We need our own carton checking station. It stands in a gap in a customer's pharmaceutical packing line, prints one end of each passing folding carton, reads the codes on both ends, weighs it and throws out the bad ones into a locked bin. Our technicians install these and look after them for years, so everything that wears or needs setting must be reachable on site with ordinary hand tools. Plan on 60 a year. We're a metalworking shop with two fitters, and we won't tool up with moulds or casting patterns.

Cartons are 60 to 140 mm across the line, 15 to 90 mm high, 70 mm long in the direction of travel and up to 300 g. The printed and read ends face sideways. They come at up to 400 a minute on belts running 100 m/min, and a missing 2 g leaflet has to show up. The neighbouring conveyors are at 880 mm, give or take 25. The station can take up 750 mm of the line, with the neighbouring conveyors moved up to it, and we have 1 m of depth including bin and hoses. It must go under a 2.1 m door frame and stay below 150 kg for the van's tail lift. Customers give us 230 V single phase, 700 W continuous, and air at 6 bar.

Operators stand on one side only. They need a touch screen at standing eye height that stays put when tapped, and a lamp that can be seen across the hall. They change carton size several times a shift, so they must get back to written-down settings, without tools. The emergency stop or an opened guard must stop the belts and take away the air. The hall is dry and indoors, and machines are wiped with a damp cloth and mild detergent.

# The design

**What the line asks**

At 100 m/min a carton moves 1.67 m/s. At 400 a minute the pitch is 250 mm, which leaves 180 mm between cartons. The load cases are a 300 g carton, a hand pushing the screen with 100 N, and a jet that must fire between two good cartons.

**Decisions**

1. **Electrics under the belts.** Bin, track and column already fill 860 mm of depth with the hoses. A separate 200 mm cabinet behind them would bring that to about 1,060 mm. So a welded 304 cabinet, 524 × 420 mm, carries the line. Base and deck are 8 mm plate and take the threads and feet. The side walls are 3 mm. At 8 mm the two of them would add 2 × 0.48 × 0.58 × 0.005 × 7,900 = 22 kg.

2. **Three belts, the middle one on the scale.** The weighing belt is 150 mm between rollers. A 70 mm carton is wholly on it for 80 mm, or 48 ms, and the scale is then empty for 250 − 150 − 70 = 30 mm, or 18 ms. A 200 mm belt would never be empty. Belts are 3 mm apart at the transfers.

3. **A force-compensation cell.** Suppose a strain-gauge beam sinks 0.13 mm under 3.3 kg. It swings at √(9.81/0.00013)/2π = 44 Hz, only two swings in the window. The bought compensation cell takes 600 g over 3 kg of tare. It stands on an 80 mm square post inside the cabinet, and its head plate is welded to both walls and to a bulkhead. The bulkhead also shuts the cell off from the warm electrics. Three studs pass the deck in 18 mm holes inside a 35 mm curb.

4. **Grip from above.** Side belts would cover the two ends that are printed and read. A top belt leaves both free. A sprung acetal shoe bows its strands down 5 mm at the print nozzle, and a carton lifts the shoe by 1 mm. Each spring has a rate of about 1.1 N/mm and is compressed 9 mm, so the pair gives 20 N. The idler end stays 4 mm above the carton, so the guides centre it before it is gripped. The rear guide is fixed to the print head, which keeps the ink's throw at 4 mm for every width.

5. **Belt drives.** Each belt has a 24 V servo motor and a 1:1 toothed belt.
   - Infeed and top belt: sliding drag is about (20 + 3) × 0.3 = 7 N. The motor gives 0.25 / 0.01175 = 21 N.
   - Weighing belt: drag is about 1 N, and 0.12 N m gives 10 N.
   - Speed: 1,600 rpm on a 23.5 mm neutral diameter is 118 m/min.
   - Rollers run in 6 × 13 × 5 mm ball bearings. The toothed belt pulls 0.25 / 0.0076 = 33 N.

6. **An air jet, not a pusher.** A pusher would have 180 mm, or 108 ms, to go out about 100 mm and return. That averages 1.9 m/s with a reversal in the middle, against a thin carton. Seven 3.5 mm holes have 67 mm² in all. At 6 bar that is 40 N, or about 32 N after losses. The jet sits 77 mm past the scale's last roller, so a 70 mm carton has left the scale before it is hit. Those 77 mm take 46 ms, and the valve opens in 12. A 3 l reservoir feeds it, and a clear wall keeps the blast off the scale. The outfeed's bed runs 35 mm further toward the bin, to carry a carton that is moving aside.

7. **Five screw adjusters of one pattern.** Top belt, print head and camera have height screws. Print head and camera also have reach screws. Each is an M12 screw beside two 12 mm guide rods, with a digital indicator, a knob and a clamp lever. One turn is 1.75 mm. The lead angle is 2.9° and the friction angle about 8.5°, so the load can't turn the screw.

8. **Screen on a column.** The column is 50 × 3 mm tube. A 100 N push at the screen's middle, 745 mm above the socket, gives 74.5 N m / 4,900 mm³ = 15 N/mm² there, and about as much beside the lower cable hole. The tilt joint carries about 8 kg at 150 mm when fully tilted, or 12 N m. A 100 N push at the screen's top edge, 290 mm above the joint, has the terminal's weight against it and asks up to 29 − 8 = 21 N m. Disc springs press two friction linings with 2.5 kN: 2 × 2,500 × 0.25 × 0.018 = 23 N m.

9. **Stopping.** Stop button, lid switch and a like switch at the bin's flap open a two-channel relay. It removes torque from all four drives and drops a valve that empties the reservoir. Interface-board plugs for the permanent and the safe 24 V are of different series, so they can't be swapped.

**How the pieces are made**

- Cabinet, drive covers and sensor brackets: laser-cut stainless, folded where needed. The cabinet is welded, then its deck is drilled and reamed, so weld distortion doesn't move the holes.
- Conveyor plates, beds, carriages, arms: milled aluminium, anodised. Dowels set the infeed, outfeed and top units on their carriers.
- Rollers, screws, pins: turned.
- Guard and bin panels: 6 mm clear acrylic, laser cut, hot bent where needed, solvent bonded.
- Slide plates: acetal, laser cut; the shoe's ramps are milled.
- Bought: motors, drives, cell, print head, cameras, valves, touch panel, indicators, bearings and belts.

**Leads and hoses**

Most leads pass the deck or the bulkhead in slit rubber seals; the terminal's run down inside the column. Those to the front cover hang in loops, so it can be stood aside. The lead of the flap's switch has its own gland in the deck and loops down beside the bin, with slack to lift the bin off. The weighing motor has a plug. Air comes by 8 mm hose, and a 16 mm tube joins reservoir and jet valve.

**Order of assembly**

1. Weld the cabinet; fit feet, reservoir and fan.
2. Bolt on column, cross bar and outfeed support.
3. Build each conveyor on the bench and set infeed and outfeed on their dowels.
4. Slide the cell in from the front; level the weighing conveyor to its neighbours.
5. Fit the rear adjusters, then the wired panel, rear door and front cover.
6. Fit front adjuster, top belt, heads and guides.
7. Fit guard, bin and terminal; then test stop circuit, air dump, tracking and rejection.

For service, the terminal is moved aside, then the guard and the top belt unit come off; after that the weighing conveyor lifts off four pins after two clips and its plug are released. Strands change over a slackened idler once a side plate is off. The cell leaves by the front, once its studs, the bin, the front prop and the cover are off.

**Check against the brief**

- Carton sizes: met. The shoe reaches 15 to 90 mm, the guides 60 to 140 mm, and the openings in the end walls are at least 156 mm wide and reach at least 95 mm above the belt.
- Printing one end and reading both: met in the layout, with one head and two cameras; print and reading quality to be tested.
- 100 m/min and 400 a minute: met by speed and pitch.
- A missing 2 g leaflet: to be tested. The moving tare is about 2.7 kg by my sum, close to the cell's 3 kg.
- Rejecting 300 g: to be tested. I estimate 127 mm of sideways travel at 120 m/min, where 96 is needed. A 60 mm carton passes 48 mm from the nozzle, and a run of rejects lowers the reservoir's pressure.
- Belt height 880 ± 25 mm: met, ± 30.
- Length 750 mm: met by the station itself, at 670. The tunnel guards reach over the neighbouring conveyors; whether there is room for them is to be checked on each line. Depth 1 m: met, 860 with bin and door shut.
- Height 2.1 m: met, 1,881 mm with the feet run out.
- Mass 150 kg: estimated at 120, perhaps 135 with all fittings. To be weighed.
- 700 W continuous: met. 22 A × 24 V / 0.9 = 587 W. If all drives peak together it takes nearly 1 kW for a few seconds.
- 6 bar air: met for pressure, as the service unit and jet valve take 10 bar and the reservoir 16. How many rejects in a row the supply can feed is to be worked out.
- Screen at eye height: met, its middle is at 1,515 mm. Stays put when tapped: not shown. The weight asks 12 N m and the joint holds 23 new and an estimated 18 after 0.25 mm of lining wear. A 100 N push at the top edge asks 21 N m. That is a thin margin when new, on an assumed friction of 0.25, and a worn joint must be tightened to hold it. The joint needs larger linings or stronger disc springs, still to be sized and then tested.
- Lamp: met; it tops the column, with its lenses at 1,760 to 1,850 mm, above the screen's top edge at 1,662.
- Settings without tools: missed for the side guide, which has two screws in a slot and no scale. The five adjusters need no tools. The height knobs of top belt and print head are reached over the guard, under the terminal. The print head's reach knob sits behind the guard and faces the rear: missed for an operator who stands only in front. The side guide needs a single hand clamp and a scale, both at the front, clear of the neighbouring conveyor and of any guard over the infeed; how its arm gets past that guard is to be worked out. The print head's reach screw needs a right-angle drive that brings its knob and indicator up within reach over the guard; the room for it is to be worked out.
- Stop and guard: met in the circuit for the stop button, the guard's lid and the bin's flap; stopping and venting times to be tested. An arm fits through the 135 mm throat behind the flap, so the flap has a coded switch in the lid switch's circuit, and emptying the bin stops the station.
- Locked bin: met at the flap. A plain wing knob would open to anyone, so this one turns only with its key. Missed from above: the guard's lid has no lock, and rejects can stack to within 100 mm of the slide's edge, where a hand reaches them. The lid needs a key lock. The outfeed's carton opening leads there too, so the line's guard or our tunnel guard must keep hands out of it.
- Service with hand tools: met, though the rollers' pressed bearings need a puller, and the weighing conveyor comes out only once the terminal is aside and guard and top belt are off.
- Damp wiping: met, as the surfaces to be wiped are stainless steel, anodised or painted aluminium, glass, plastic and acrylic. Alcohol would craze the acrylic and must be kept off.
- 60 a year without moulds or casting patterns: no piece that we make needs either. The hours that two fitters need for each station are to be worked out.

Other weak spots: the two infeed idlers stand outside the guard, and the carton openings at both ends admit a hand, so the line's own guard must cover them. Where the line has none, we must supply a tunnel guard for each end, long enough to keep hands off the belts; its length is to be worked out, and it will cover part of the neighbouring conveyor. Strand tension is the larger bearing load and has to be measured. Along the line, a push of 1,177 N × 186 / 1,500 = 146 N at 1.5 m height would tip the machine. So each foot has two 9 mm holes, to bolt it to the customer's floor. At a push of 300 N, each of the two lifted feet pulls (300 × 1,500 − 1,177 × 186) / (2 × 372) = 311 N on its anchor. The anchors are still to be worked out for each floor, and the customer must let us drill it.

The model that follows doesn't have the lid's lock, the stronger tilt joint, the side guide's clamp and scale, the print head's right-angle drive, the tunnel guards or the floor anchors. I'm holding its release until they're all in.

design.py (build123d, millimetres) builds the pieces and their assembly, and ends with product, the parts list, where each made piece names the folder of its shop programs. Its other words: bodies: what moves as one, the first standing still; joins: how the copies of a body hold; joints: a tree, each at 0 in the pose drawn; stops: copies that meet at the end of a range; loops: pins that close a linkage; couples: gears, screws, belts and cables; springs: their two ends; cables: drawn only; order: each copy with the way it comes from, and how far; show: about six seconds of the product at work; beside: lies by the product; bends: pressed aside as the other moves; yearly: how many are made in a year; spec: the ratings, loads, sizes and flows of such a product; drives: what moves each axis; tools: tool points with their payload. Part 1 of 5:

FILE: design.py
"""MV-50 carton station: grips, prints, reads and weighs folding cartons, and blows the faulty ones into a locked bin.

Cartons run toward -y. The operator stands at -x, the column at +x.
"""
from contextlib import contextmanager
from math import acos, atan2, cos, degrees, hypot, pi, radians, sin, tan
from types import SimpleNamespace

from build123d import *


# ---------------------------------------------------------------- sizes
# Cabinet
CAB_X, CAB_Y, CAB_R = 262, 210, 10  # half depth, half length, corner radius
CAB_BOTTOM, DECK = 120, 720
PLATE_T, WALL_T, SKIN_T, SEAM = 8, 3, 2, 4
BODY_X = 241  # half depth of the welded body between the doors
FLOOR, CEILING, WALL_Y = CAB_BOTTOM + PLATE_T, DECK - PLATE_T, CAB_Y - WALL_T
CAB_MID = (FLOOR + CEILING) / 2
DOOR_GAP = 1
DOOR_H, DOOR_DEPTH = CEILING - FLOOR - 2 * DOOR_GAP, CAB_X - BODY_X - SEAM
OPENING_Y, OPENING_Z, OPENING_R = 175, 265, 10  # half sizes of the service opening
LIP_H, LIP_T, LIP_OUT, LIP_SEAM, GASKET_W, GASKET_T = 15, 2, 4, 0.4, 10, 6  # the lip presses 2 mm into the gasket
EARTH_STUDS, STUD_FLANGE, LUG_T, LUG_L = [(20, -WALL_Y, 590), (CAB_X - SKIN_T, 130, 480), (SKIN_T - CAB_X, 150, 480)], 1, 1, 22  # body, door, cover
DOOR_PIVOT, DOOR_SWING, DOOR_PIN_D, RIB_HOLE = (253.8, 202.4), 100, 6, 6.4  # concealed pin hinge
PIN_PRESS = 0.02  # a dowel's hole is reamed so much under size, and the hole that slips onto it so much over
LOCATOR_D, LOCATOR_L, LOCATOR_IN = 5, 20, 11  # the dowels that set each conveyor on its carrier
COVER_PINS = [(-DOOR_PIVOT[0], s * DOOR_PIVOT[1]) for s in (-1, 1)]
STAY_PIN, STAY_POST, STAY_Z, STAY_W, STAY_BOLT = Vector(246, 95), Vector(222, 45), 166, 20, 8
STAY_OPEN = ((STAY_PIN - Vector(DOOR_PIVOT)).rotate(Axis.Z, DOOR_SWING) + Vector(DOOR_PIVOT) - STAY_POST).length
LATCH_Y, LATCH_ZS, LATCH_HOLE, LATCH_FLATS = -153, (270, 570), 22.5, 20  # the usual cut-out for a quarter-turn latch
CAM_T, CAM_REACH, CAM_HALF, CAM_LAND, CAM_RAMP = 4, 34, 10, 1.5, 25  # the ramp draws the door onto its gasket
FEET = [(x, y) for x in (-224, 224) for y in (-186, 186)]
FOOT_D, FOOT_M, FOOT_H = 76, 16, 185
SWITCH_AT, SWITCH_SCREW = (101, 578), 24  # main switch, y and z
PANEL_HOLE = 22.3  # IEC 60947-5-1, 22 mm devices
CROSS_BAR = (-90, 245, 150, 210, 30)  # x from, x to, y from, y to, height
CROSS_BAR_MID = (CROSS_BAR[2] + CROSS_BAR[3]) / 2
CROSS_BAR_SCREWS, CROSS_BAR_ENDS, CROSS_BAR_PINS = (-50, 215), (-15, 15), [(-24, -8), (24, 8)]
WIRE_BOX, WIRE_BOX_AT, WIRE_BOX_T = (275, 123, 61.5), (77.5, -146.5), 1.5
WIRE_BOX_POSTS = (-100, 100)
SEALS, SEAL_HOLES, SEAL_RIM = {"box": (110, -146), "rear": (180, 108)}, {"box": 44, "rear": 60, "mains": 30, "cell": 30}, 9
BULKHEAD_X, BULKHEAD_SEALS = -99, {"mains": (186, 620), "cell": (140, 668)}  # it parts the weigh cell's still room from the warm electrics; y and z of its seals
FAN_AT, OUTLET_AT, FAN_DEPTH, OUTLET_DEPTH = (65, 0), (0, 595), 38, 14  # air comes in through the floor (x, y) and leaves high in the door (y, z)
VENT_HOLE, VENT_W, VENT_T, VENT_SCREWS = 125, 150, 6, [(u, v) for u in (-68, 68) for v in (-68, 68)]  # the usual cut-out for a 120 mm filter fan
MOTOR_LEAD, WEIGH_LEAD = 9, 7  # screened hybrid cables, with phases of 1 and 0.5 mm2
SEAL_LEADS = {"box": (4, 4, 4, MOTOR_LEAD, 4), "rear": (5, 6, 5, 4, 4, 6, 5, MOTOR_LEAD, 4, MOTOR_LEAD, 4, 6, 4), "mains": (3, 2.5, 2.5, 3, 7), "cell": (WEIGH_LEAD, 5)}
CLAMP_AT, CLAMP_H, CLAMP_SCREW, LANE_Z, LANES = (-122, -146), 36, 32, 746, (-157, -124, -135, -168, -146)  # where these leads are gripped before the box
TANK_AT, TANK_D, TANK_H, TANK_PORT, TANK_SCREWS = (-165, -140), 104, 400, 20, [(-30, 0), (30, 0)]  # the jet's air reservoir
NIPPLE_D, NIPPLE_PITCH, NIPPLE_L, DRAIN_HOLE = 13.16, 1.337, 10, 24  # ISO 228 G1/4, on its drain cock and between the air unit's modules
BLAST_TUBE, TUBE_IN, TUBE_WAY, TUBE_HOLE = 16, 16, (-116, -85), 22  # 16 x 12 tube from it to the valve, and its way through the deck
GLANDS, LEVEL_AT = [(222, 72), (222, -66), (90, -56)], (-235, 120)  # for mains, line signals and the bin flap's switch

# Belt line
TRACK_X, BELT_TOP, CARTON_GAP, TRANSFER_GAP = -138, 880, 30, 3
CARTON, CARTON_Y, CARTON_RUN = (100, 70, CARTON_GAP), 255, 730  # it overhangs the belts, 4 mm from the print head
THROW_AXIS, THROW, THROW_RUN = (-225, 715), 118, (10, 50)  # a faulty carton's flight into the bin: x and z of its centre, degrees, and from and to how far past the jet
FORMAT_W, FORMAT_H, FORMAT_ROOM = (60, 140), (15, 90), 8  # the cartons that it takes, and the room that they have beside the track
LANE_HALF = FORMAT_W[1] / 2 + FORMAT_ROOM
ROLLER_D, LAND_D, STRAND_T = 22, 24, 1.5
SHOE_DROP, NIP, SHOE_LIFT = 5, 1, 4  # a sprung shoe bows the top strands down; a carton lifts it by NIP
SHOE_Y, SHOE_RAMP, SHOE_W, SHOE_T = (40, 90), (15, 2.5), 66, 5  # its flat lies round the print nozzle and ends before the scale
SHOE_PINS, SHOE_PIN_D, SHOE_PIN_HEAD, SHOE_SPRINGS = [(0, 45), (0, 85)], 7.85, (12, 4), [(-21, 65), (21, 65)]  # the pins' play lets it rock
COIL_D, COIL_WIRE, COIL_TURNS, COIL_FREE, COIL_POCKET = 9, 0.8, 6, 23, 10  # each spring presses with 10 N
BELT_R = ROLLER_D / 2 + STRAND_T
ROLLER_Z = BELT_TOP - BELT_R
REAR, SIDE_T, NOSE = 38, 10, 11.5  # inner face of the rear side plate; thickness and half height of a side plate
JOURNAL, BEARING_D, BEARING_W, SHOULDER = 6, 13, 5, 8  # 686 bearing
BEARING_SEAT, BEARING_FLOAT = BEARING_D - 0.01, 0.3  # N7 where the ring is pressed in; the front plate's H7 seat lets it float
TIGHT_JOURNAL, FREE_JOURNAL, CENTRE_D = JOURNAL + 0.005, JOURNAL - 0.02, 2.5  # k5 and f7; centre holes for the tailstock
TAKE_UP = (-5, 1)  # an idler goes back to change the strands, and stops 2 mm short of the next belt
PULLEY_TEETH, TOOTH_PITCH, PULLEY_D, PULLEY_L, PULLEY_SCREW = 16, 3, 14.5, 15, 12  # HTD 3M
MOTOR_PILOT, MOTOR_PCD, MOTOR_SLOT = 20, 36, 3
MOTOR_SCREWS = [(MOTOR_PCD / 2 * cos(radians(a)), MOTOR_PCD / 2 * sin(radians(a))) for a in (90, 210, 330)]
SHAFT_OUT = SIDE_T + 1 + PULLEY_L
MOTOR_W, MOTOR_L, SMALL_MOTOR_D, SMALL_MOTOR_L = 56, 110, 42, 70
BED_Z, SLIDE_T, BED_START, BED_SHORT = (-8, 7), 4, 14, 18
COVER_T, RETAINER_T, SENSOR_SPAN = 1, 0.5, 14
TWO_STRANDS, THREE_STRANDS = ((-21, 21), 24), ((-27, 0, 27), 14)  # centres, width


def conveyor(y, z, length, front, strands, belt, angle, cover, depth, posts):
    """One belt section about its drive roller; belt is the toothed belt's length, angle the way to the motor."""
    centres = (belt - PULLEY_TEETH * TOOTH_PITCH) / 2
    return SimpleNamespace(y=y, z=z, length=length, front=front, strands=strands, belt=belt, angle=angle, centres=centres, cover=cover, depth=depth, posts=posts,
                           motor=(centres * cos(radians(angle)), centres * sin(radians(angle))), side_screws=(35, length - 28),
                           bed_screws=[(0 if strands == TWO_STRANDS else -13.5, v) for v in (50, length - 55)])


STEP = 2 * BELT_R + TRANSFER_GAP
INFEED = conveyor(135, ROLLER_Z, 146, -REAR, TWO_STRANDS, 177, -45, (-NOSE, 78, -80, NOSE), 20, [(12, -45), (62, 0)])
WEIGH = conveyor(INFEED.y - STEP - 150, ROLLER_Z, 150, -REAR, TWO_STRANDS, 213, -30, (-NOSE, 100, -70, NOSE), 20, [(25, -45), (75, 0)])
OUTFEED = conveyor(WEIGH.y - STEP - 261, ROLLER_Z, 261, -73, THREE_STRANDS, 177, -45, (-NOSE, 78, -92, NOSE), 20, [(12, -45), (62, 0)])
TOP = conveyor(95, BELT_TOP + CARTON_GAP - NIP + SHOE_DROP + BELT_R, 217, -REAR, TWO_STRANDS, 300, 150, (-142, NOSE, -NOSE, 96), 40, [(-45, 62), (-90, 27)])
INFEED_LEG = (79, 115)  # the rear plate's leg passes the motor between these, from the drive roller
TOP_TAIL, TOP_HIGH, TOP_KNEE, TOP_NECK = -135, 30, 122, 160
TOP_HEEL, TAIL_Z, RAKE_Z = -8, 1, 30  # behind the drive roller the rear plate steps up and the front plate and cover rise, clear of a carton on the scale
ARM_END, ARM_SCREWS_Z, ARM_PINS_Z, TOP_LUG = (TAIL_Z, 51), (18, 34), (7, 45), (-68, -24)  # the rear plate's seat on its arm, from the drive roller
HOOD_POSTS, HOOD_POST_L, HOOD_END, HOOD_DROP = [(0, 24), (0, 105)], 20, 200, 12  # its end comes within 4 mm of the strands, too close for a finger
GUIDE_Y, GUIDE_FOOT, GUIDE_ARM, GUIDE_T, GUIDE_BOLTS = 281, 22, 76, 3, [(16, -6), (16, 6)]  # the side guide's bracket, and its screws from its heel
GUIDE_PLAY, GUIDE_H, GUIDE_TRAVEL = 0.5, FORMAT_H[0] - 4, (FORMAT_W[1] - FORMAT_W[0]) / 4  # both guides stay under the top belt at its lowest
GUIDE_X, GUIDE_SCREWS, GUIDE_RAIL = TRACK_X - CARTON[0] / 2 - GUIDE_PLAY, (32, 44), 88
LEAD_IN, INK_THROW = (10, 35), 4  # each guide's flare, across and along: they centre a carton before it is gripped
BACK_X = TRACK_X + REAR + SIDE_T  # outer face of the rear side plates
INFEED_EYE, SCALE_EYE, OUTFEED_EYES, VALVE_Y = 117, -33, (37, 121), 212  # from each drive roller
SHELF_Z, SHELF_T, SHELF_W = -18.5, 3, 40
EYE_X, EYE, EYE_LENS, EYE_PLUG = TRACK_X + LANE_HALF - BACK_X, (32, 15, 48), 38, 12  # a sensor's face from the side plate; its size; heights of lens and plug
EYE_SCREWS, BIN_EYE = (EYE_X + 6, EYE_X + 26), (-236, LANES[4])
VALVE_X, VALVE_SCREWS, VALVE_SHELF, VALVE_BOLT_Y = (50, 88), (58, 80), (-64, 20), -44  # from the side plate
VALVE_H, VALVE_INLET, VALVE_FEED, COIL_X, COIL_TOP, JET_Z = 54, 20, (57, -18), 74, 106, 890
PORT_D, PORT_PITCH, PORT_L, PORT_RELIEF, RING_T = 20.96, 1.814, 11, 3, 1.5  # ISO 228 G1/2
JET_FLATS, JET_HEX, JET_L, JET_BORES, JET_PCD = 24, 8, VALVE_X[0] - RING_T - EYE_X, (14, 3.5), 9
SUPPORT_T, SUPPORT_X, SUPPORT_Z = 20, (-138, -56), (633, 708, 840)
SUPPORT_BOLTS, SUPPORT_ZS, SUPPORT_PINS = [(-120, 648), (-80, 648)], (801, 819), (786, 834)
SUPPORT_SCREWS = [(x, 697) for x, _ in SUPPORT_BOLTS]  # from inside

# Weigh cell and what it carries
CELL_AT, CELL, CELL_ARM = (-148, WEIGH.y + WEIGH.length / 2), (90, 150, 90), 40
CELL_Z, RECEIVER_T, CELL_TRAVEL = 586, 6, 0.2  # low enough to slide out through the front opening
PEDESTAL_W, PEDESTAL_WALL, PEDESTAL_R, PEDESTAL_L = 80, 3, 6, CELL_Z - PLATE_T - FLOOR
CELL_SCREWS = [(x, y) for x in (-33, 33) for y in (-55, 55)]
STUDS = [(-22, 45), (22, 45), (0, 105)]  # from the weighing drive roller
SCALE_Z, SCALE_T = 785, 10
SCALE_TOP = SCALE_Z + SCALE_T - ROLLER_Z
SCALE_PINS, SCALE_PIN_D, SCALE_LEAD = (15, 138), 4, (-113, CELL_AT[1])
CLIP_Y, CLIP_Z, CLIP_T = 115, -48, 0.5
STUD_L = SCALE_Z - CELL_Z - CELL[2] - RECEIVER_T
STUD_BELOW, STUD_ABOVE, STUD_WAY = 11, SCALE_T + 11, 18  # its thread from the support's underside: nuts set the scale 3 mm up or down
SCALE_HOLE = 8  # for M6, in the cell's plate and in the support: 2 mm each way in all, to set the gaps to both neighbours
CURB, CURB_T, CURB_R = (80, 100, 35), 2, 4
WEIGH_PLUG = (108, 26)  # the weighing motor's plug: from the motor's face, and under its axis

# Adjusters: each lies about its lead screw, with the inner face of its head plate at z = 0
LEAD_M, LEAD_JOURNAL, END_PLAY, ROD_D = 12, 8, 0.15, 12  # the thread and its journals
RODS = [(30, -22), (30, 22)]
STAGE_T, STAGE_Y, STAGE_X = 15, 32, (-17, 42)
LIFT_SPAN, CROSS_SPAN = 214, 100
CARRIAGE_X, CARRIAGE_Y, CARRIAGE_L = (-14, 42), 34, 40
MOUNT_X, MOUNT_Z, MOUNT_GRIP = 15.5, 12, 32
MOUNT_PINS = [(-7, -14), (-7, 14)]  # the dowels that keep the top conveyor level
NUT_D, NUT_L, NUT_PRESS, SLEEVE_D, BUSH_D, BUSH_FLANGE, BUSH_PRESS = 18, 20, 0.05, 14, 10, 1, 0.04
DIAL_H, DIAL_COLLAR, DIAL_PIN, KNOB_D, KNOB_H, KNOB_HUB = 29, 6, 18, 36, 15, 8
LOCK_Z, LOCK_L, LOCK_LEVER, LOCK_ANGLE, COLLAR_L = 10, 30, 30, 35, 12
TOP_SCREW, REAR_SCREW, FRONT_SCREW = (30, 0), (92, 0), (-353, 9)
TOWER_X, TOWER_Z = (12, 160), (759, 799)
TOWER_LEGS = [(x, y) for x in (22, 148) for y in (-22, 22)]
BRIDGE_Z, BRIDGE_END = TOWER_Z[1] + LIFT_SPAN, 186
FRONT_Z = DECK + STAGE_T + LIFT_SPAN
FRONT_BASE_END, FRONT_BOLT_X, FRONT_BOLT_Y, PROP_H, PROP_SCREW_Y = -205, -222, 16, 95, 20
TOP_CARRIAGE_Z, HEAD_CARRIAGE_Z, CROSS_Z = 932, 829, 835
FRONT_REACH, REAR_REACH, CAMERA_AT, PRINT_AT = 36, 66, -76, -58  # cross slides from their lift carriages; their own carriages from their head plates
ARM_T, BRACKET_T = 12, 10
HEAD_Z, HEAD_SCREWS = 883, [(-31, 74), (-61, 74)]  # heads' underside; their screws from the cross carriage
HEAD_THREAD, READER_W, HEAD_NOSE, HEAD_PLUGS = 13, 34, 126, [(-17, 10), (-17, 32)]
HEAD_W, NOSE_H, HEAD_GUIDE_SCREWS, HEAD_GUIDE_RAIL = 42, 16, (-96, -86), 21  # the print head carries the rear guide on its upstream side

# Column and terminal
COLUMN_X, COLUMN_D, COLUMN_WALL, COLUMN_Z = 215, 50, 3, (730, 1660)
COLUMN_FIT = COLUMN_D + 0.5  # passes over tube as it is sold
SOCKET_D, SOCKET_T, SOCKET_HUB, SOCKET_H, SOCKET_PCD, COLUMN_WAY = 94, 12, 62, 50, 78, 40
SOCKET_SCREWS = [(SOCKET_PCD / 2 * cos(radians(a)), SOCKET_PCD / 2 * sin(radians(a))) for a in (0, 90, 180, 270)]
CAP_D, CAP_H, CAP_BORE, CAP_SCREW_R = 70, 30, 22, 17
CAP_Z = COLUMN_Z[1] - CAP_BORE
COLUMN_HOLES, COLUMN_HOLE_D = (1475, 1040), 22
TRAY_Z, TRAY_T, TRAY_SCREWS, SCANNER_X = 1141, 12, (-80, -170), -6
PIVOT_X, PIVOT_Z, PIVOT_D, BOSS_D, BOSS_T, TILT = 113, 1372, 12, 36, 5, 25
ARM_FRONT, ARM_BACK, ARM_W, ARM_H, FORK_ROOT = 76, 245, 80, 58, 175
FORK_NECK, FORK_THIN, SPRING_D, SPRING_H, SPRING_T = 150, 6, 34, 1.75, 1.5  # the lugs are thin at their root, so that two disc springs close them as the linings wear
LINING, PIVOT_L, FOOT_SCREW_X = (26, 46, 1), ARM_W + 2 * SPRING_H - 0.5, 68  # the friction rings' bore, diameter and thickness
ARM_SCREWS = [(y, z) for y in (-32.5, 32.5) for z in (-16, 16)]
BEAM_X, BEAM_W, BEAM_Z, EAR_R, STOP_R, STOP_D = (55, 96), 40, (1335, 1625), 26, 27, 6
SCREEN_X, SCREEN_W, SCREEN_Z = (-40, -14, 50), 412, (1369, 1662)  # glass, back of the frame, back of the housing
SCREEN_H, SCREEN_MID, HOUSING_T = SCREEN_Z[1] - SCREEN_Z[0], sum(SCREEN_Z) / 2, 1.5
VESA, VESA_Z, ENTRY_Z, ENTRY_SCREW = 100, 1535, 1430, 17  # VESA 100
VESA_HOLES = [(y, z) for y in (-VESA / 2, VESA / 2) for z in (-VESA / 2, VESA / 2)]
BEAM_SCREWS = (-40, 0, 40)
BAR, BAR_X, BAR_T = (46, 260, 52), -15, 2  # button bar and its middle
LEAD_X, LEAD_HOLE, BLOCK_H, BLOCK_SCREW, BLOCK_WAYS = -3, 14, 10, 34, (10, 26, 18, -30, -14, -22)  # the buttons' lead and its terminal block
FASCIA, BAR_POSTS, BUTTON_Z = (250, 40, 1), [(-10, y) for y in (-90, -36, 36, 90)], 26
BUTTONS = {"White button": (108, 74), "Key switch": (2,), "Blue button": (-70,), "Stop button": (-106,)}

# Guard and bin
CLEAR_T = 6
GUARD_X, GUARD_Y, GUARD_TOP = (-290, 7), (-341, 268), 1090
POST_W, POST_L, POST_HOLES = 16, 180, (125, 165)
POSTS = [(-70, DECK), (200, DECK + CROSS_BAR[4])]  # y, foot
GUARD_STAY, GUARD_STAY_FEET, GUARD_STAY_BOLTS = (60, 210), (-18, 18), [(20, 802), (20, 930)]  # it stands on the front base and carries the front wall
BRIDGE_SCREWS, HOSE_HOLE = (-20, 12), (OUTFEED.y + VALVE_Y + VALVE_FEED[1], 950)
LID_HINGES, HINGE_T, HINGE_SCREW, HINGE_SPAN, HINGE_SWING = (-250, 228), 4, 21, 12, 65
GUARD_SWITCH, INSERT_D = (-250, 1075), 5
SHIELD_Y, SHIELD_Z = -84, (819, 850, 1005)  # a wall between scale and jet: the ends of its front and rear legs, and its top
BIN_X, BIN_Y, BIN_Z = (-497, -276), (-229, -29), (370, 985)
BIN_KNEE, BIN_BROW, BIN_BEND, BIN_STEP, FLAP_TOP = 835, -362, 12, 788, 556
SLIDE_KNEE, SLIDE_RUN, CHEEK_TOP = 812, 46, 930  # the slide from the belt's edge and its cheeks
BIN_MID, BIN_INSIDE, BIN_PLAY = sum(BIN_Y) / 2, BIN_Y[1] - BIN_Y[0] - 2 * CLEAR_T, 1.5
BIN_MOUTH = GUARD_X[0] - BIN_PLAY
BIN_SCREWS = [(y, z) for y in (-160, -60) for z in (410, 520)]
FLAP_HINGES, BIN_LOCK_Z, KEEPER_T = (-53, 53), 528, 8
FLAP_SWITCH = (CLEAR_T + 15, 150)  # x and z from the bin's lower front edge; its lead leaves by a slot 60 lower
REGULATOR_AT, REGULATOR_NECK, REGULATOR_W = (134, -63), 36, 44
AIR_PORTS, AIR_PORT_Z, ISOLATOR_X, DUMP_X, DUMP_COIL = (60, -66), -26, 42, -40, (-32, -36)  # from the regulator: inlet and outlet, hand valve, dump valve, and y and z of its coil's lead
DISC_AT, DISC_D, DISC_PCD = (221, -332), 160, 105

# Electrical panel
PANEL_X, PANEL_Y, PANEL_Z, PANEL_T = -86, 170, (160, 660), WALL_T  # face, half width, bottom and top
RAIL_Z, RAIL_LEG, RAIL_TOE = (160, 560), 75, 57
WALL_SCREWS = [(x, z) for x in (-74, -28) for z in (177, 499)]
PANEL_SCREWS = [(y, z) for y in (-160, 160) for z in (180, 540)]
DIN_ROWS, DIN_L, DIN_SCREWS = (600, 420, 240), 276, (-100, 100)  # EN 60715, 35 x 7.5; 20 mm free between devices and ducts, 50 over the supplies
DUCT_ROWS, DUCT_Y, DUCT_W, DUCT_H, DUCT_SCREWS = (505, 335), 153, 25, 40, (-90, 90)
UPRIGHT_DUCT_L, UPRIGHT_DUCT_Z, UPRIGHT_SCREWS, UPRIGHT_SCREW_Y = 210, DIN_ROWS[1], (-50, 50), 147
BOARD, BOARD_HOLE_IN, CARRIER_H, BOARD_AT = (70, 90, 1.6), 4, 24, 84
BOARD_PLUGS = {"logic": (-20, 36), "safety": (0, 36), "controller": (18, 36), "eye 1": (-20, -36), "eye 2": (0, -36), "eye 3": (20, -36), "valve": (28, -10), "dump": (28, 24)}
BOARD_HOLES = [(a * (BOARD[0] / 2 - BOARD_HOLE_IN), b * (BOARD[1] / 2 - BOARD_HOLE_IN)) for a in (-1, 1) for b in (-1, 1)]
DEVICES = {  # width, height, depth, row, places along the rail, terminals on each shoulder
    "Circuit breaker": (36, 85, 75, 0, (118,), 2), "Mains filter": (45, 90, 65, 0, (76,), 3), "Logic supply": (40, 124, 120, 0, (22,), 7),
    "Drive supply": (82, 124, 130, 0, (-54,), 7), "Signal relay": (16, 80, 75, 0, (-112, -129), 2),
    "IO unit": (80, 100, 75, 1, (97,), 16), "Terminal strip": (94, 56, 48, 1, (8,), 18), "Fuse block": (48, 72, 60, 1, (-65,), 8), "Safety relay": (45, 99, 115, 1, (-113.5,), 8),
    "Motor drive": (22.5, 110, 105, 2, (-120, -94, -68, -42), 4), "Industrial PC": (60, 120, 140, 2, (12,), 2)}
PC_SOCKETS = {  # across, up, width, height
    "serial": (-16, 26, 9, 20), "spare serial": (-16, -2, 9, 20), "display": (-16, -28, 9, 22), "head": (12, 32, 14, 12), "print camera": (12, 16, 14, 12),
    "code camera": (12, 0, 14, 12), "scanner": (12, -18, 14, 6), "spare USB": (12, -30, 14, 6)}

# Metric screws: pitch, clearance hole, counterbore, cap head (d), button head (d, h), hexagon key
PITCH = {3: 0.5, 4: 0.7, 5: 0.8, 6: 1, 8: 1.25, 12: 1.75, 16: 2}
CLEARANCE = {3: 3.4, 4: 4.5, 5: 5.5, 6: 6.6, 8: 9, 16: 17}
COUNTERBORE = {4: 8, 5: 10, 6: 11, 8: 15}
CAP_HEAD = {3: 5.5, 4: 7, 5: 8.5, 6: 10, 8: 13}
BUTTON_HEAD = {3: (5.7, 1.65), 4: (7.6, 2.2), 5: (9.5, 2.75), 6: (10.5, 3.3)}
KEY = {3: 2.5, 4: 3, 5: 4, 6: 5, 8: 6}
NUT = {5: (8, 4.7), 6: (10, 5.2), 8: (13, 6.8), 16: (24, 14.8)}
LARGE_WASHER = {4: (4.3, 12, 1), 5: (5.3, 15, 1.2), 6: (6.4, 18, 1.6)}
CLINCH = {5: (6.4, 8.7, 2), 6: (8.7, 11, 4)}

# ---------------------------------------------------------------- features
X, Y, Z = Vector(1, 0, 0), Vector(0, 1, 0), Vector(0, 0, 1)
ORIGIN, CUT = (0, 0, 0), Mode.SUBTRACT


def outline(points):
    """A closed sketch through (u, v) or (u, v, corner radius)."""
    with BuildSketch() as shape:
        Polygon(*[p[:2] for p in points], align=None)
        for u, v, radius in [p for p in points if len(p) > 2 and p[2]]:
            fillet(shape.vertices().sort_by_distance((u, v, 0))[0], radius)
    return shape.sketch


def rectangle(u0, u1, v0, v1, radius=0):
    return outline([(u0, v0, radius), (u1, v0, radius), (u1, v1, radius), (u0, v1, radius)])


def slot(centre, between, width, angle=0):
    with BuildSketch() as shape, Locations(centre):
        SlotCenterToCenter(between, width, rotation=angle)
    return shape.sketch


def hexagon(across_flats):
    with BuildSketch() as shape:
        RegularPolygon(across_flats / 2, 6, major_radius=False)
    return shape.sketch


def slab(axis, sketch, start, end, mode=Mode.ADD):
    """Extrudes a sketch along an axis; it is drawn in (y, z) for "x", (x, z) for "y" and (x, y) for "z"."""
    plane = {"x": Plane.YZ.offset(start), "y": Plane.XZ.offset(-end), "z": Plane.XY.offset(start)}[axis]
    extrude(plane * sketch, end - start, dir=plane.z_dir, mode=mode)


def block(x0, x1, y0, y1, z0, z1, mode=Mode.ADD):
    with Locations((x0, y0, z0)):
        Box(x1 - x0, y1 - y0, z1 - z0, align=Align.MIN, mode=mode)


def rounds(spots, way, d, length, mode=Mode.ADD):
    with Locations(*[Plane(p, z_dir=way) for p in spots]):
        Cylinder(d / 2, length, align=(Align.CENTER, Align.CENTER, Align.MIN), mode=mode)


def turned(profile, mode=Mode.ADD):
    """Revolves (radius, z) about z."""
    revolve(Plane.XZ * outline(profile), Axis.Z, mode=mode)


def drill(spots, into, d, depth):
    rounds(spots, into, d, depth, CUT)


def tap(spots, into, m, depth):
    """A blind thread, with its tap drill three pitches deeper."""
    drill(spots, into, m, depth)
    drill(spots, into, m - PITCH[m], depth + round(3 * PITCH[m] + 0.4))


def dowel_holes(spots, into):
    """Blind and reamed for a press fit, 2 mm deeper than the dowel goes."""
    drill(spots, into, LOCATOR_D - PIN_PRESS, LOCATOR_IN + 2)


def centre_hole(z, into):
    turned([(0, z), (CENTRE_D / 2, z), (0, z + into * CENTRE_D * cos(pi / 6))], CUT)


def counterbore(spots, into, m, depth, sink):
    drill(spots, into, CLEARANCE[m], depth)
    drill(spots, into, COUNTERBORE[m], sink)


def countersink(spots, into, m, depth):
    """For ISO 10642 heads."""
    with Locations(*[Plane(p, z_dir=-into) for p in spots]):
        CounterSinkHole(CLEARANCE[m] / 2, 1.12 * m + 0.05, depth, 90)


def channel(half, height, t, r):
    """The section of a folded U with its back on v = 0."""
    return outline([(-half, height), (-half, 0, r + t), (half, 0, r + t), (half, height), (half - t, height), (half - t, t, r), (t - half, t, r), (t - half, height)])


def angle_section(u, v, t):
    """The section of a folded L with its heel on the origin."""
    return outline([(0, v), (0, 0, 2 * t), (u, 0), (u, t), (t, t, t), (t, v)])


def pan(length, width, height, t):
    """A folded pan with its back on z = 0."""
    slab("y", channel(length / 2, height, t, t), 2 * t - width / 2, width / 2 - 2 * t)
    slab("x", channel(width / 2, height, t, t), 2 * t - length / 2, length / 2 - 2 * t)


def tray(corners, height, t):
    """A folded pan of any convex outline, with its back on z = 0."""
    back = Face(Wire.make_polygon(corners).offset_2d(-2 * t, Kind.INTERSECTION))
    extrude(back, t, dir=Z)
    for edge in back.edges():
        inward = Z.cross(edge % 0.5)
        inward = inward if inward.dot(back.center() - edge @ 0.5) > 0 else -inward
        extrude(Plane(edge @ 0.5 - inward * 2 * t, x_dir=inward, z_dir=inward.cross(Z)) * angle_section(3 * t, height, t), (edge.length - t) / 2, both=True)


def at_x(x, spots):
    return [(x, y, z) for y, z in spots]


def at_y(y, spots):
    return [(x, y, z) for x, z in spots]


def at_z(z, spots):
    return [(x, y, z) for x, y in spots]


def shifted(spots, by):
    return [(u + by[0], v + by[1]) for u, v in spots]


# ---------------------------------------------------------------- cabinet
def cabinet_plate():
    slab("z", rectangle(-CAB_X, CAB_X, -CAB_Y, CAB_Y, CAB_R), 0, PLATE_T)
    drill(at_z(0, [DOOR_PIVOT]), Z, DOOR_PIN_D - PIN_PRESS, PLATE_T)
    drill(at_z(0, COVER_PINS), Z, 6, PLATE_T)


def vent_hole(centre, screw_d, t):
    u, v, half = *centre, VENT_HOLE / 2
    slab("z", rectangle(u - half, u + half, v - half, v + half, 4), 0, t, CUT)
    drill(at_z(0, shifted(VENT_SCREWS, centre)), Z, screw_d, t)


def make_base_plate():
    with BuildPart() as plate:
        cabinet_plate()
        drill(at_z(0, FEET), Z, CLEARANCE[FOOT_M], PLATE_T)
        drill(at_z(0, shifted(TANK_SCREWS, TANK_AT)), Z, CLEARANCE[6], PLATE_T)
        drill([(*TANK_AT, 0)], Z, DRAIN_HOLE, PLATE_T)
        vent_hole(FAN_AT, 5, PLATE_T)
    return plate.part


def make_deck():
    with BuildPart() as deck:
        cabinet_plate()
        for d, spots in ((COLUMN_WAY, [(COLUMN_X, 0)]), *[(SEAL_HOLES[seal], [at]) for seal, at in SEALS.items()], (16, GLANDS),
                         (TUBE_HOLE, [TUBE_WAY]), (CLEARANCE[3], [(BIN_EYE[0] - EYE_X + x, BIN_EYE[1]) for x in EYE_SCREWS]),
                         (STUD_WAY, [*shifted(STUDS, (TRACK_X, WEIGH.y)), SCALE_LEAD]), (CLEARANCE[6], [(GUARD_X[1] + POST_W / 2, POSTS[0][0])]),
                         (8, shifted(SOCKET_SCREWS, (COLUMN_X, 0)) + [(x, CROSS_BAR_MID) for x in CROSS_BAR_SCREWS]),
                         (8, [(FRONT_BOLT_X, FRONT_SCREW[1] + s * FRONT_BOLT_Y) for s in (-1, 1)]),
                         (CLEARANCE[6], TOWER_LEGS), (4, [(WIRE_BOX_AT[0] + x, WIRE_BOX_AT[1]) for x in WIRE_BOX_POSTS]),
                         (4, shifted([(0, -CLAMP_SCREW), (0, CLAMP_SCREW)], CLAMP_AT))):
            drill(at_z(0, spots), Z, d, PLATE_T)
    return deck.part


def cabinet_side():
    slab("y", rectangle(-BODY_X, BODY_X, 0, CEILING - FLOOR), 0, WALL_T)
    drill(at_y(0, shifted(WALL_SCREWS, (0, -FLOOR))), Y, CLEARANCE[5], WALL_T)


def make_infeed_side():
    with BuildPart() as side:
        cabinet_side()
    return side.part


def make_outfeed_side():
    with BuildPart() as side:
        cabinet_side()
        drill(at_y(0, shifted(SUPPORT_BOLTS, (0, -FLOOR))), Y, CLEARANCE[8], WALL_T)
        drill(at_y(0, shifted(SUPPORT_SCREWS, (0, -FLOOR))), Y, CLEARANCE[6], WALL_T)
    return side.part


def make_bulkhead():
    with BuildPart() as bulkhead:
        slab("x", rectangle(-WALL_Y, WALL_Y, 0, CEILING - FLOOR), 0, SKIN_T)
        for seal, (y, z) in BULKHEAD_SEALS.items():
            drill([(0, y, z - FLOOR)], X, SEAL_HOLES[seal], SKIN_T)
    return bulkhead.part


def make_door_frame():
    with BuildPart() as frame:
        slab("x", rectangle(-WALL_Y, WALL_Y, FLOOR - CAB_MID, CEILING - CAB_MID), 0, WALL_T)
        slab("x", rectangle(-OPENING_Y, OPENING_Y, -OPENING_Z, OPENING_Z, OPENING_R), 0, WALL_T, CUT)
    return frame.part


def round_opening(width, high):
    """A band that runs round the service opening."""
    for out, mode in ((LIP_OUT + width / 2, Mode.ADD), (LIP_OUT - width / 2, CUT)):
        slab("z", rectangle(-OPENING_Z - out, OPENING_Z + out, -OPENING_Y - out, OPENING_Y + out, OPENING_R + out), 0, high, mode)


def make_door_lip():
    with BuildPart() as lip:
        round_opening(LIP_T, LIP_H)
        block(OPENING_Z, OPENING_Z + 2 * LIP_OUT, -LIP_SEAM / 2, LIP_SEAM / 2, 0, LIP_H, CUT)
    return lip.part


def door_skin():
    """Outer face on z = 0, y along the cabinet, x along its height."""
    slab("x", channel(CAB_Y, DOOR_DEPTH, SKIN_T, CAB_R - SKIN_T), -DOOR_H / 2, DOOR_H / 2)


def make_front_cover():
    with BuildPart() as cover:
        door_skin()
        drill([(CAB_MID - SWITCH_AT[1], SWITCH_AT[0], 0)], Z, 12, SKIN_T)
        drill([(CAB_MID - SWITCH_AT[1] + a, SWITCH_AT[0] + a, 0) for a in (-SWITCH_SCREW, SWITCH_SCREW)], Z, CLEARANCE[4], SKIN_T)
        drill([(CAB_MID - z, y, 0) for y, z in BIN_SCREWS], Z, CLINCH[6][0], SKIN_T)
    return cover.part


def latch_hole(centre):
    """Its flats keep the latch from turning."""
    with BuildSketch() as shape, Locations(centre):
        Circle(LATCH_HOLE / 2)
        Rectangle(LATCH_FLATS + 0.2, 2 * LATCH_HOLE, mode=Mode.INTERSECT)
    return shape.sketch


def make_service_door():
    with BuildPart() as door:
        door_skin()
        for z in LATCH_ZS:
            slab("z", latch_hole((z - CAB_MID, LATCH_Y)), 0, SKIN_T, CUT)
        vent_hole((OUTLET_AT[1] - CAB_MID, OUTLET_AT[0]), CLINCH[5][0], SKIN_T)
    return door.part


def make_door_rib():
    """Closes an end of the door or the cover, and takes their pins; the outer face of the skin is x = 0."""
    half, r = CAB_Y - SKIN_T - 0.3, CAB_R - SKIN_T
    with BuildPart() as rib:
        slab("z", outline([(-DOOR_DEPTH, -half), (-SKIN_T, -half, r), (-SKIN_T, half, r), (-DOOR_DEPTH, half)]), 0, WALL_T)
        drill([(DOOR_PIVOT[0] - CAB_X, y, 0) for _, y in COVER_PINS], Z, RIB_HOLE, WALL_T)
    return rib.part


def make_stay_lug():
    back = CAB_X - SKIN_T - STAY_PIN.X
    with BuildPart() as lug:
        slab("z", outline([(back, -90), (back, 55), (2, 55, 3), (-10, 10, 8), (-10, -10, 8), (2, -90, 3)]), -PLATE_T, 0)
        drill([ORIGIN], -Z, 6, PLATE_T)
    return lug.part


def make_stay_post():
    high = STAY_Z - FLOOR
    with BuildPart() as post:
        turned([(0, 0), (9, 0), (9, high - 0.5), (8.5, high), (0, high)])
        tap([(0, 0, high)], -Z, 6, 11)
    return post.part


def make_door_stay():
    """The far end of its slot stops the open door."""
    play = 0.3
    start, end = (STAY_PIN - STAY_POST).length - 10, STAY_OPEN - play / 2
    with BuildPart() as stay:
        slab("z", slot((STAY_OPEN / 2, 0), STAY_OPEN, STAY_W), 0, WALL_T)
        slab("z", slot(((start + end) / 2, 0), end - start, STAY_BOLT + play), 0, WALL_T, CUT)
        drill([ORIGIN], Z, STAY_BOLT + play, WALL_T)
    return stay.part


def make_latch_cam():
    with BuildPart() as cam:
        slab("z", rectangle(-CAM_HALF, CAM_REACH, -CAM_HALF, CAM_HALF, 3), 0, CAM_T)
        slab("x", outline([(-CAM_HALF, CAM_LAND), ((CAM_T - CAM_LAND) / tan(radians(CAM_RAMP)) - CAM_HALF, CAM_T), (-CAM_HALF, CAM_T)]), -CAM_HALF, CAM_REACH, CUT)
        slab("z", rectangle(-4.1, 4.1, -4.1, 4.1), 0, CAM_T, CUT)
    return cam.part


def make_cross_bar():
    x0, x1, y0, y1, high = CROSS_BAR
    with BuildPart() as bar:
        block(0, x1 - x0, (y0 - y1) / 2, (y1 - y0) / 2, 0, high)
        counterbore([(x - x0, 0, high) for x in CROSS_BAR_SCREWS], -Z, 8, high, 8)
        counterbore([(GUARD_X[1] + POST_W / 2 - x0, POSTS[1][0] - CROSS_BAR_MID, 0)], Z, 6, high, 15)
        tap([(0, y, high / 2) for y in CROSS_BAR_ENDS], X, 8, 18)
        dowel_holes(at_x(0, shifted(CROSS_BAR_PINS, (0, high / 2))), X)
    return bar.part


def box_window(out):  # open to the rim, so that the box lifts off its cables
    return outline([(-35 - out, WIRE_BOX[2]), (-35 - out, 18 - out, 8 + out), (35 + out, 18 - out, 8 + out), (35 + out, WIRE_BOX[2])])


def make_wiring_box():
    with BuildPart() as box:
        pan(*WIRE_BOX, WIRE_BOX_T)
        drill([(x, 0, 0) for x in WIRE_BOX_POSTS], Z, CLEARANCE[4], WIRE_BOX_T)
        slab("x", box_window(0), -WIRE_BOX[0] / 2, WIRE_BOX_T - WIRE_BOX[0] / 2, CUT)
    return box.part


def make_floor_disc():
    with BuildPart() as disc:
        rounds([ORIGIN], Z, DISC_D, WALL_T)
        with PolarLocations(DISC_PCD / 2, 6, 20):
            Hole(7)
    return disc.part


# ---------------------------------------------------------------- electrical panel
def make_panel_rail():
    middle = sum(RAIL_Z) / 2
    with BuildPart() as rail:
        slab("z", angle_section(RAIL_LEG, RAIL_TOE, PANEL_T), RAIL_Z[0] - middle, RAIL_Z[1] - middle)
        for side in (-1, 1):  # drilled for either wall
            drill([(x - PANEL_X + 2 * PANEL_T, 0, side * (z - middle)) for x, z in WALL_SCREWS], Y, CLINCH[5][0], PANEL_T)
        drill([(0, WALL_Y - y, z - middle) for y, z in PANEL_SCREWS if y > 0], X, CLINCH[5][0], PANEL_T)
    return rail.part


def make_mounting_panel():
    with BuildPart() as panel:
        slab("x", rectangle(-PANEL_Y, PANEL_Y, 0, PANEL_Z[1] - PANEL_Z[0], 4), -PANEL_T, 0)
        tapped = [(y, z) for y in DIN_SCREWS for z in DIN_ROWS] + [(y, z) for y in DUCT_SCREWS for z in DUCT_ROWS]
        tapped += [(y, UPRIGHT_DUCT_Z + z) for y in (-UPRIGHT_SCREW_Y, UPRIGHT_SCREW_Y) for z in UPRIGHT_SCREWS]
        drill(at_x(0, shifted(tapped, (0, -PANEL_Z[0]))), -X, 4, PANEL_T)
        drill(at_x(0, shifted(PANEL_SCREWS, (0, -PANEL_Z[0]))), -X, CLEARANCE[6], PANEL_T)
    return panel.part


def make_interface_board():
    with BuildPart() as board:
        slab("z", rectangle(-BOARD[0] / 2, BOARD[0] / 2, -BOARD[1] / 2, BOARD[1] / 2), 0, BOARD[2])
        drill(at_z(0, BOARD_HOLES), Z, 3.2, BOARD[2])
    return board.part


# ---------------------------------------------------------------- conveyors
def roller_face(c):
    """The outside of a roller along z, with a shallow seat for each strand."""
    centres, width = c.strands
    line = [(LAND_D / 2 - 0.5, c.front + 1), (LAND_D / 2, c.front + 1.5)]
    for middle in centres:
        a, b = middle - width / 2 - 0.5, middle + width / 2 + 0.5
        line += [(LAND_D / 2, a), (ROLLER_D / 2, a), (ROLLER_D / 2, b), (LAND_D / 2, b)]
    return line + [(LAND_D / 2, REAR - 1.5), (LAND_D / 2 - 0.5, REAR - 1)]


def drive_roller(c):
    r, free, nose, seat, tail = TIGHT_JOURNAL / 2, FREE_JOURNAL / 2, c.front - SHAFT_OUT, c.front - BEARING_W - 1, REAR + BEARING_W + 1
    with BuildPart() as roller:
        turned([(0, nose), (free - 0.5, nose), (free, nose + 0.5), (free, seat), (r, seat), (r, c.front), (SHOULDER / 2, c.front), (SHOULDER / 2, c.front + 1), *roller_face(c),
                (SHOULDER / 2, REAR - 1), (SHOULDER / 2, REAR), (r, REAR), (r, tail - 0.5), (r - 0.5, tail), (0, tail)])
        centre_hole(tail, -1)
    return roller.part


def idle_roller(c):
    r, a, b = BEARING_SEAT / 2, c.front + 1, REAR - 1
    with BuildPart() as roller:
        turned([(r + 0.3, a), *roller_face(c), (r + 0.3, b), (r, b - 0.3), (r, b - BEARING_W), (5.5, b - BEARING_W), (5.5, a + BEARING_W), (r, a + BEARING_W), (r, a + 0.3)])
    return roller.part


def idler_axle(c):
    r, a, b = FREE_JOURNAL / 2, c.front - SIDE_T, REAR + SIDE_T
    inner = (c.front + 1 + BEARING_W + BEARING_FLOAT / 2, REAR - 1 - BEARING_W - BEARING_FLOAT / 2)
    with BuildPart() as axle:
        turned([(0, a), (r - 0.5, a), (r, a + 0.5), (r, inner[0]), (SHOULDER / 2, inner[0]), (SHOULDER / 2, inner[1]), (r, inner[1]), (r, b - 0.5), (r - 0.5, b), (0, b)])
        drill([(0, -r, a + SIDE_T / 2), (0, -r, b - SIDE_T / 2)], Y, 3, JOURNAL)
    return axle.part


def make_narrow_drive_roller():
    return drive_roller(INFEED)


def make_wide_drive_roller():
    return drive_roller(OUTFEED)


def make_narrow_idler():
    return idle_roller(INFEED)


def make_wide_idler():
    return idle_roller(OUTFEED)


def make_narrow_axle():
    return idler_axle(INFEED)


def make_wide_axle():
    return idler_axle(OUTFEED)


def side_plate(c, corners, out):
    """Inner face on x = 0, outer face toward out: bearing seat, take-up slot, and the screws of the bed."""
    span, way = sorted((0, out * SIDE_T)), X * out
    slab("x", outline(corners), *span)
    drill([ORIGIN], way, *((BEARING_SEAT, BEARING_W) if out > 0 else (BEARING_D, BEARING_W + BEARING_FLOAT)))
    drill([ORIGIN], way, 11, SIDE_T)
    slab("x", slot((c.length + sum(TAKE_UP) / 2, 0), TAKE_UP[1] - TAKE_UP[0], JOURNAL + 0.1), *span, CUT)
    drill([(out * SIDE_T / 2, c.length + NOSE, 0)], -Y, CLEARANCE[3], NOSE)
    counterbore([(out * SIDE_T, y, 0) for y in c.side_screws], -way, 5, SIDE_T, 5)


def motor_seat(c, threads=()):
    """Slots that let the motor tension its toothed belt, and the threads of the cover's posts."""
    slab("x", slot(c.motor, MOTOR_SLOT, MOTOR_PILOT + 0.2, c.angle), -SIDE_T, 0, CUT)
    for spot in shifted(MOTOR_SCREWS, c.motor):
        slab("x", slot(spot, MOTOR_SLOT, CLEARANCE[4], c.angle), -SIDE_T, 0, CUT)
        slab("x", slot(spot, MOTOR_SLOT, COUNTERBORE[4], c.angle), -SIDE_T, 4 - SIDE_T, CUT)
    drill(at_x(0, [*c.posts, *threads]), -X, 4, SIDE_T)


def beam_corners(c):
    return [(c.length + NOSE, -NOSE, 4), (c.length + NOSE, NOSE, 4), (-NOSE, NOSE, 2)]


def slung_front_plate(c, threads=()):
    y0, y1, z0, _ = c.cover
    with BuildPart() as plate:
        side_plate(c, [(y0, z0, 2), (y1, z0, 2), (y1, -NOSE, 7), *beam_corners(c)], -1)
        motor_seat(c, threads)
    return plate.part


def shelf_threads(ys):
    drill([(0, y + s * SENSOR_SPAN, 0) for y in ys for s in (-1, 1)], X, 4, SIDE_T)


def make_infeed_front_plate():
    return slung_front_plate(INFEED, [(GUIDE_Y - INFEED.y - v, z) for v, z in GUIDE_BOLTS])


def make_outfeed_front_plate():
    return slung_front_plate(OUTFEED)


def make_infeed_rear_plate():
    """Its leg is cranked round the motor."""
    y0, y1, foot, (a, b) = CROSS_BAR[2] - INFEED.y, CROSS_BAR[3] - INFEED.y, DECK + 1 - ROLLER_Z, INFEED_LEG
    with BuildPart() as plate:
        side_plate(INFEED, [(-NOSE, -NOSE, 2), (a, -NOSE, 7), (a, foot + 68, 7), (y0, foot + 37, 7), (y0, foot, 2), (y1, foot, 2),
                            (b, foot + 68, 7), (b, -NOSE, 7), *beam_corners(INFEED)], 1)
        drill([(0, (y0 + y1) / 2 + y, DECK + CROSS_BAR[4] / 2 - ROLLER_Z) for y in CROSS_BAR_ENDS], X, CLEARANCE[8], SIDE_T)
        drill(at_x(0, shifted(CROSS_BAR_PINS, ((y0 + y1) / 2, DECK + CROSS_BAR[4] / 2 - ROLLER_Z))), X, LOCATOR_D + PIN_PRESS, SIDE_T)
        shelf_threads([INFEED_EYE])
    return plate.part


def make_outfeed_rear_plate():
    y, foot = -CAB_Y - SUPPORT_T / 2 - OUTFEED.y, SUPPORT_PINS[0] - 8 - ROLLER_Z
    with BuildPart() as plate:
        side_plate(OUTFEED, [(-NOSE, -NOSE, 2), (y - 30, -NOSE, 7), (y - 14, foot, 4), (y + 14, foot, 4), (y + 30, -NOSE, 7), *beam_corners(OUTFEED)], 1)
        drill([(0, y, z - ROLLER_Z) for z in SUPPORT_ZS], X, CLEARANCE[6], SIDE_T)
        drill([(0, y, z - ROLLER_Z) for z in SUPPORT_PINS], X, LOCATOR_D + PIN_PRESS, SIDE_T)
        shelf_threads([*OUTFEED_EYES, VALVE_Y + VALVE_BOLT_Y])
    return plate.part

def weigh_plate(out):
    side_plate(WEIGH, [(-NOSE, SCALE_TOP, 2), (WEIGH.length, SCALE_TOP, 2), (WEIGH.length, -NOSE, 7), *beam_corners(WEIGH)], out)
    slab("x", rectangle(CLIP_Y - 12, CLIP_Y + 12, CLIP_Z, CLIP_Z + 30, 4), *sorted((0, out * SIDE_T)), CUT)
    drill([(out * SIDE_T / 2, y, SCALE_TOP) for y in SCALE_PINS], Z, SCALE_PIN_D + 0.5, 8)


def make_weigh_front_plate():
    with BuildPart() as plate:
        weigh_plate(-1)
        motor_seat(WEIGH)
    return plate.part


def make_weigh_rear_plate():
    with BuildPart() as plate:
        weigh_plate(1)
        drill(at_x(0, [WEIGH.motor]), X, SMALL_MOTOR_D + 4, SIDE_T)
    return plate.part


def top_nose():
    return [(TOP.length + NOSE, -NOSE, 4), (TOP.length + NOSE, NOSE, 4), (TOP_NECK, NOSE, 10), (TOP_KNEE, TOP_HIGH, 10)]


def make_top_front_plate():
    y0, y1, z0, z1 = TOP.cover
    with BuildPart() as plate:
        side_plate(TOP, [(y0, RAKE_Z, 2), (TOP_HEEL, z0, 4), *top_nose(), (y1, TOP_HIGH, 7), (y1, z1, 2), (y0, z1, 2)], -1)
        motor_seat(TOP)
    return plate.part


ARM_Y = CARRIAGE_Y + ARM_T / 2 - TOP.y


def make_top_rear_plate():
    (y0, y1), high = TOP_LUG, ARM_END[1]
    with BuildPart() as plate:
        side_plate(TOP, [(TOP_TAIL, TAIL_Z, 4), (y1, TAIL_Z, 7), (TOP_HEEL, -NOSE, 4), *top_nose(), (y1, TOP_HIGH, 7), (y1, high, 4), (y0, high, 4), (y0, TOP_HIGH, 7), (TOP_TAIL, TOP_HIGH, 4)], 1)
        counterbore([(0, ARM_Y, z) for z in ARM_SCREWS_Z], X, 5, SIDE_T, 5)
        drill([(0, ARM_Y, z) for z in ARM_PINS_Z], X, LOCATOR_D + PIN_PRESS, SIDE_T)
        drill([(0, SCALE_EYE, TAIL_Z - EYE_X + z) for z in EYE_SCREWS], X, CLEARANCE[3], SIDE_T)
    return plate.part


def bed_block(c, threads):
    block(c.front, REAR, BED_START, c.length - BED_SHORT, *BED_Z)
    tap([(c.front, y, 0) for y in c.side_screws], X, 5, 13)
    tap([(REAR, y, 0) for y in c.side_screws], -X, 5, 13)
    drill(at_z(BED_Z[0], threads), Z, 4, BED_Z[1] - BED_Z[0])


def bed(c):
    with BuildPart() as body:
        bed_block(c, c.bed_screws)
    return body.part


def slide_plate(c):
    with BuildPart() as plate:
        slab("z", rectangle(c.front + 0.5, REAR - 0.5, BED_START, c.length - BED_SHORT, 2), 0, SLIDE_T)
        countersink(at_z(SLIDE_T, c.bed_screws), -Z, 4, SLIDE_T)
    return plate.part


def cover_middle(c):
    return (c.cover[0] + c.cover[1]) / 2, (c.cover[2] + c.cover[3]) / 2


def drive_cover(c):
    """Its x lies along the line, its y upright."""
    y0, y1, z0, z1 = c.cover
    with BuildPart() as cover:
        pan(y1 - y0, z1 - z0, c.depth + RETAINER_T + COVER_T, COVER_T)
        drill([(y - cover_middle(c)[0], z - cover_middle(c)[1], 0) for y, z in c.posts], Z, CLEARANCE[4], COVER_T)
    return cover.part


def make_infeed_bed():
    return bed(INFEED)


def make_infeed_slide_plate():
    return slide_plate(INFEED)


def make_infeed_drive_cover():
    return drive_cover(INFEED)


def make_weigh_bed():
    return bed(WEIGH)


def make_weigh_slide_plate():
    return slide_plate(WEIGH)


def make_weigh_drive_cover():
    return drive_cover(WEIGH)


def make_outfeed_bed():
    return bed(OUTFEED)


def make_outfeed_slide_plate():
    return slide_plate(OUTFEED)


def make_outfeed_drive_cover():
    return drive_cover(OUTFEED)


def make_top_bed():
    """It lies upside down, with the bushes and springs of the shoe."""
    with BuildPart() as body:
        bed_block(TOP, HOOD_POSTS)
        drill(at_z(BED_Z[0], SHOE_PINS), Z, BUSH_D, BED_Z[1] - BED_Z[0])
        drill(at_z(BED_Z[1], SHOE_SPRINGS), -Z, COIL_D + 1, COIL_POCKET)
    return body.part


def make_top_slide_plate():
    """The shoe that presses the top strands onto a carton while it is printed."""
    (y0, y1), (run, rise) = SHOE_Y, SHOE_RAMP
    with BuildPart() as shoe:
        slab("x", outline([(y0 - run, 0), (y1 + run, 0), (y1 + run, SHOE_T - rise), (y1, SHOE_T), (y0, SHOE_T), (y0 - run, SHOE_T - rise)]), -SHOE_W / 2, SHOE_W / 2)
        countersink(at_z(SHOE_T, SHOE_PINS), -Z, 4, SHOE_T)
    return shoe.part


SHOE_PIN_L = SHOE_LIFT + BED_Z[1] - BED_Z[0] + BUSH_FLANGE


def make_shoe_pin():
    """It stands on the shoe's back; its head is the shoe's lower stop."""
    r, (flats, high) = SHOE_PIN_D / 2, SHOE_PIN_HEAD
    with BuildPart() as pin:
        turned([(0, 0), (r - 0.5, 0), (r, 0.5), (r, SHOE_PIN_L), (0, SHOE_PIN_L)])
        slab("z", hexagon(flats), SHOE_PIN_L, SHOE_PIN_L + high)
        tap([ORIGIN], Z, 4, 9)
    return pin.part


def make_shoe_spring():
    return ring(COIL_D - 2 * COIL_WIRE, COIL_D, COIL_POCKET + SHOE_LIFT)


def make_top_drive_cover():
    (y0, y1, z0, z1), middle = TOP.cover, [-v for v in cover_middle(TOP)]
    with BuildPart() as cover:
        tray(shifted([(y0, RAKE_Z), (TOP_HEEL, z0), (y1, z0), (y1, z1), (y0, z1)], middle), TOP.depth + RETAINER_T + COVER_T, COVER_T)
        drill(at_z(0, shifted(TOP.posts, middle)), Z, CLEARANCE[4], COVER_T)
    return cover.part


def make_top_hood():
    """It slopes down over the strands as far as the idler, and is notched for the scale's sensor."""
    t, r, fall = SKIN_T, 3 * SKIN_T, atan2(HOOD_DROP, HOOD_END - TOP_KNEE)
    with BuildPart() as hood:
        slab("x", outline([(TOP_TAIL, 0), (TOP_KNEE, 0, r), (HOOD_END, -HOOD_DROP), (HOOD_END + t * sin(fall), t * cos(fall) - HOOD_DROP),
                           (TOP_KNEE + t * tan(fall / 2), t, r + t), (TOP_TAIL, t)]), 0.5 - REAR, REAR - 0.5)
        slab("z", rectangle(REAR - EYE[2] - 2, REAR + 5, SCALE_EYE - EYE[1] / 2 - 2, SCALE_EYE + EYE[1] / 2 + 2, 2), 0, t, CUT)
        drill(at_z(0, HOOD_POSTS), Z, CLEARANCE[4], t)
    return hood.part


def make_guide_bracket():
    """About its heel; its slot sets the side guide to the carton's width."""
    face, play = TRACK_X - REAR - SIDE_T - GUIDE_X, CLEARANCE[4] - 4
    with BuildPart() as bracket:
        slab("z", angle_section(GUIDE_ARM, GUIDE_FOOT, GUIDE_T), -NOSE, NOSE)
        slab("y", slot((face + sum(GUIDE_SCREWS) / 2, 0), 2 * GUIDE_TRAVEL + GUIDE_SCREWS[1] - GUIDE_SCREWS[0] - play, CLEARANCE[4]), 0, GUIDE_T, CUT)
        drill(at_x(0, GUIDE_BOLTS), X, CLEARANCE[4], GUIDE_T)
    return bracket.part


def make_side_guide():
    """Leads a carton in from the front, as far as the camera's lens; the rail's face is x = 0."""
    t, (flare, run), end = GUIDE_T, LEAD_IN, GUIDE_SCREWS[1] + 6
    lean = atan2(flare, run)
    with BuildPart() as guide:
        slab("z", outline([(end, 0), (flare, 0, 2 * t), (0, run, 2 * t), (0, GUIDE_RAIL), (t, GUIDE_RAIL), (t, run + t * tan(lean / 2), t),
                           (flare + t * tan(pi / 4 - lean / 2), t, t), (end, t)]), -NOSE, BELT_R + GUIDE_H)
        block(0, GUIDE_SCREWS[0] - 6, 0, GUIDE_RAIL, -NOSE, BELT_R + 2, CUT)
        drill([(x, 0, 0) for x in GUIDE_SCREWS], Y, 4, t)
    return guide.part


HEAD_GUIDE_X = GUIDE_PLAY - INK_THROW - HEAD_NOSE


def make_head_guide():
    """Leads a carton in from the rear. It moves with the print head, and so keeps the ink's throw; the rail's face is x = 0."""
    t, (flare, run), rail = GUIDE_T, LEAD_IN, HEAD_GUIDE_RAIL
    lean, holes = atan2(flare, run), [x - HEAD_GUIDE_X for x in HEAD_GUIDE_SCREWS]
    with BuildPart() as guide:
        slab("z", outline([(holes[1] + 6, 0), (0, 0, 2 * t), (0, rail, 2 * t), (flare, rail + run), (flare + t * cos(lean), rail + run - t * sin(lean)),
                           (t, rail - t * tan(lean / 2), t), (t, t, t), (holes[1] + 6, t)]), 0, NOSE_H)
        block(0, holes[0] - 6, 0, rail + run, BELT_TOP + GUIDE_H - HEAD_Z, NOSE_H, CUT)
        drill([(x, 0, NOSE_H / 2) for x in holes], Y, CLEARANCE[4], t)
    return guide.part
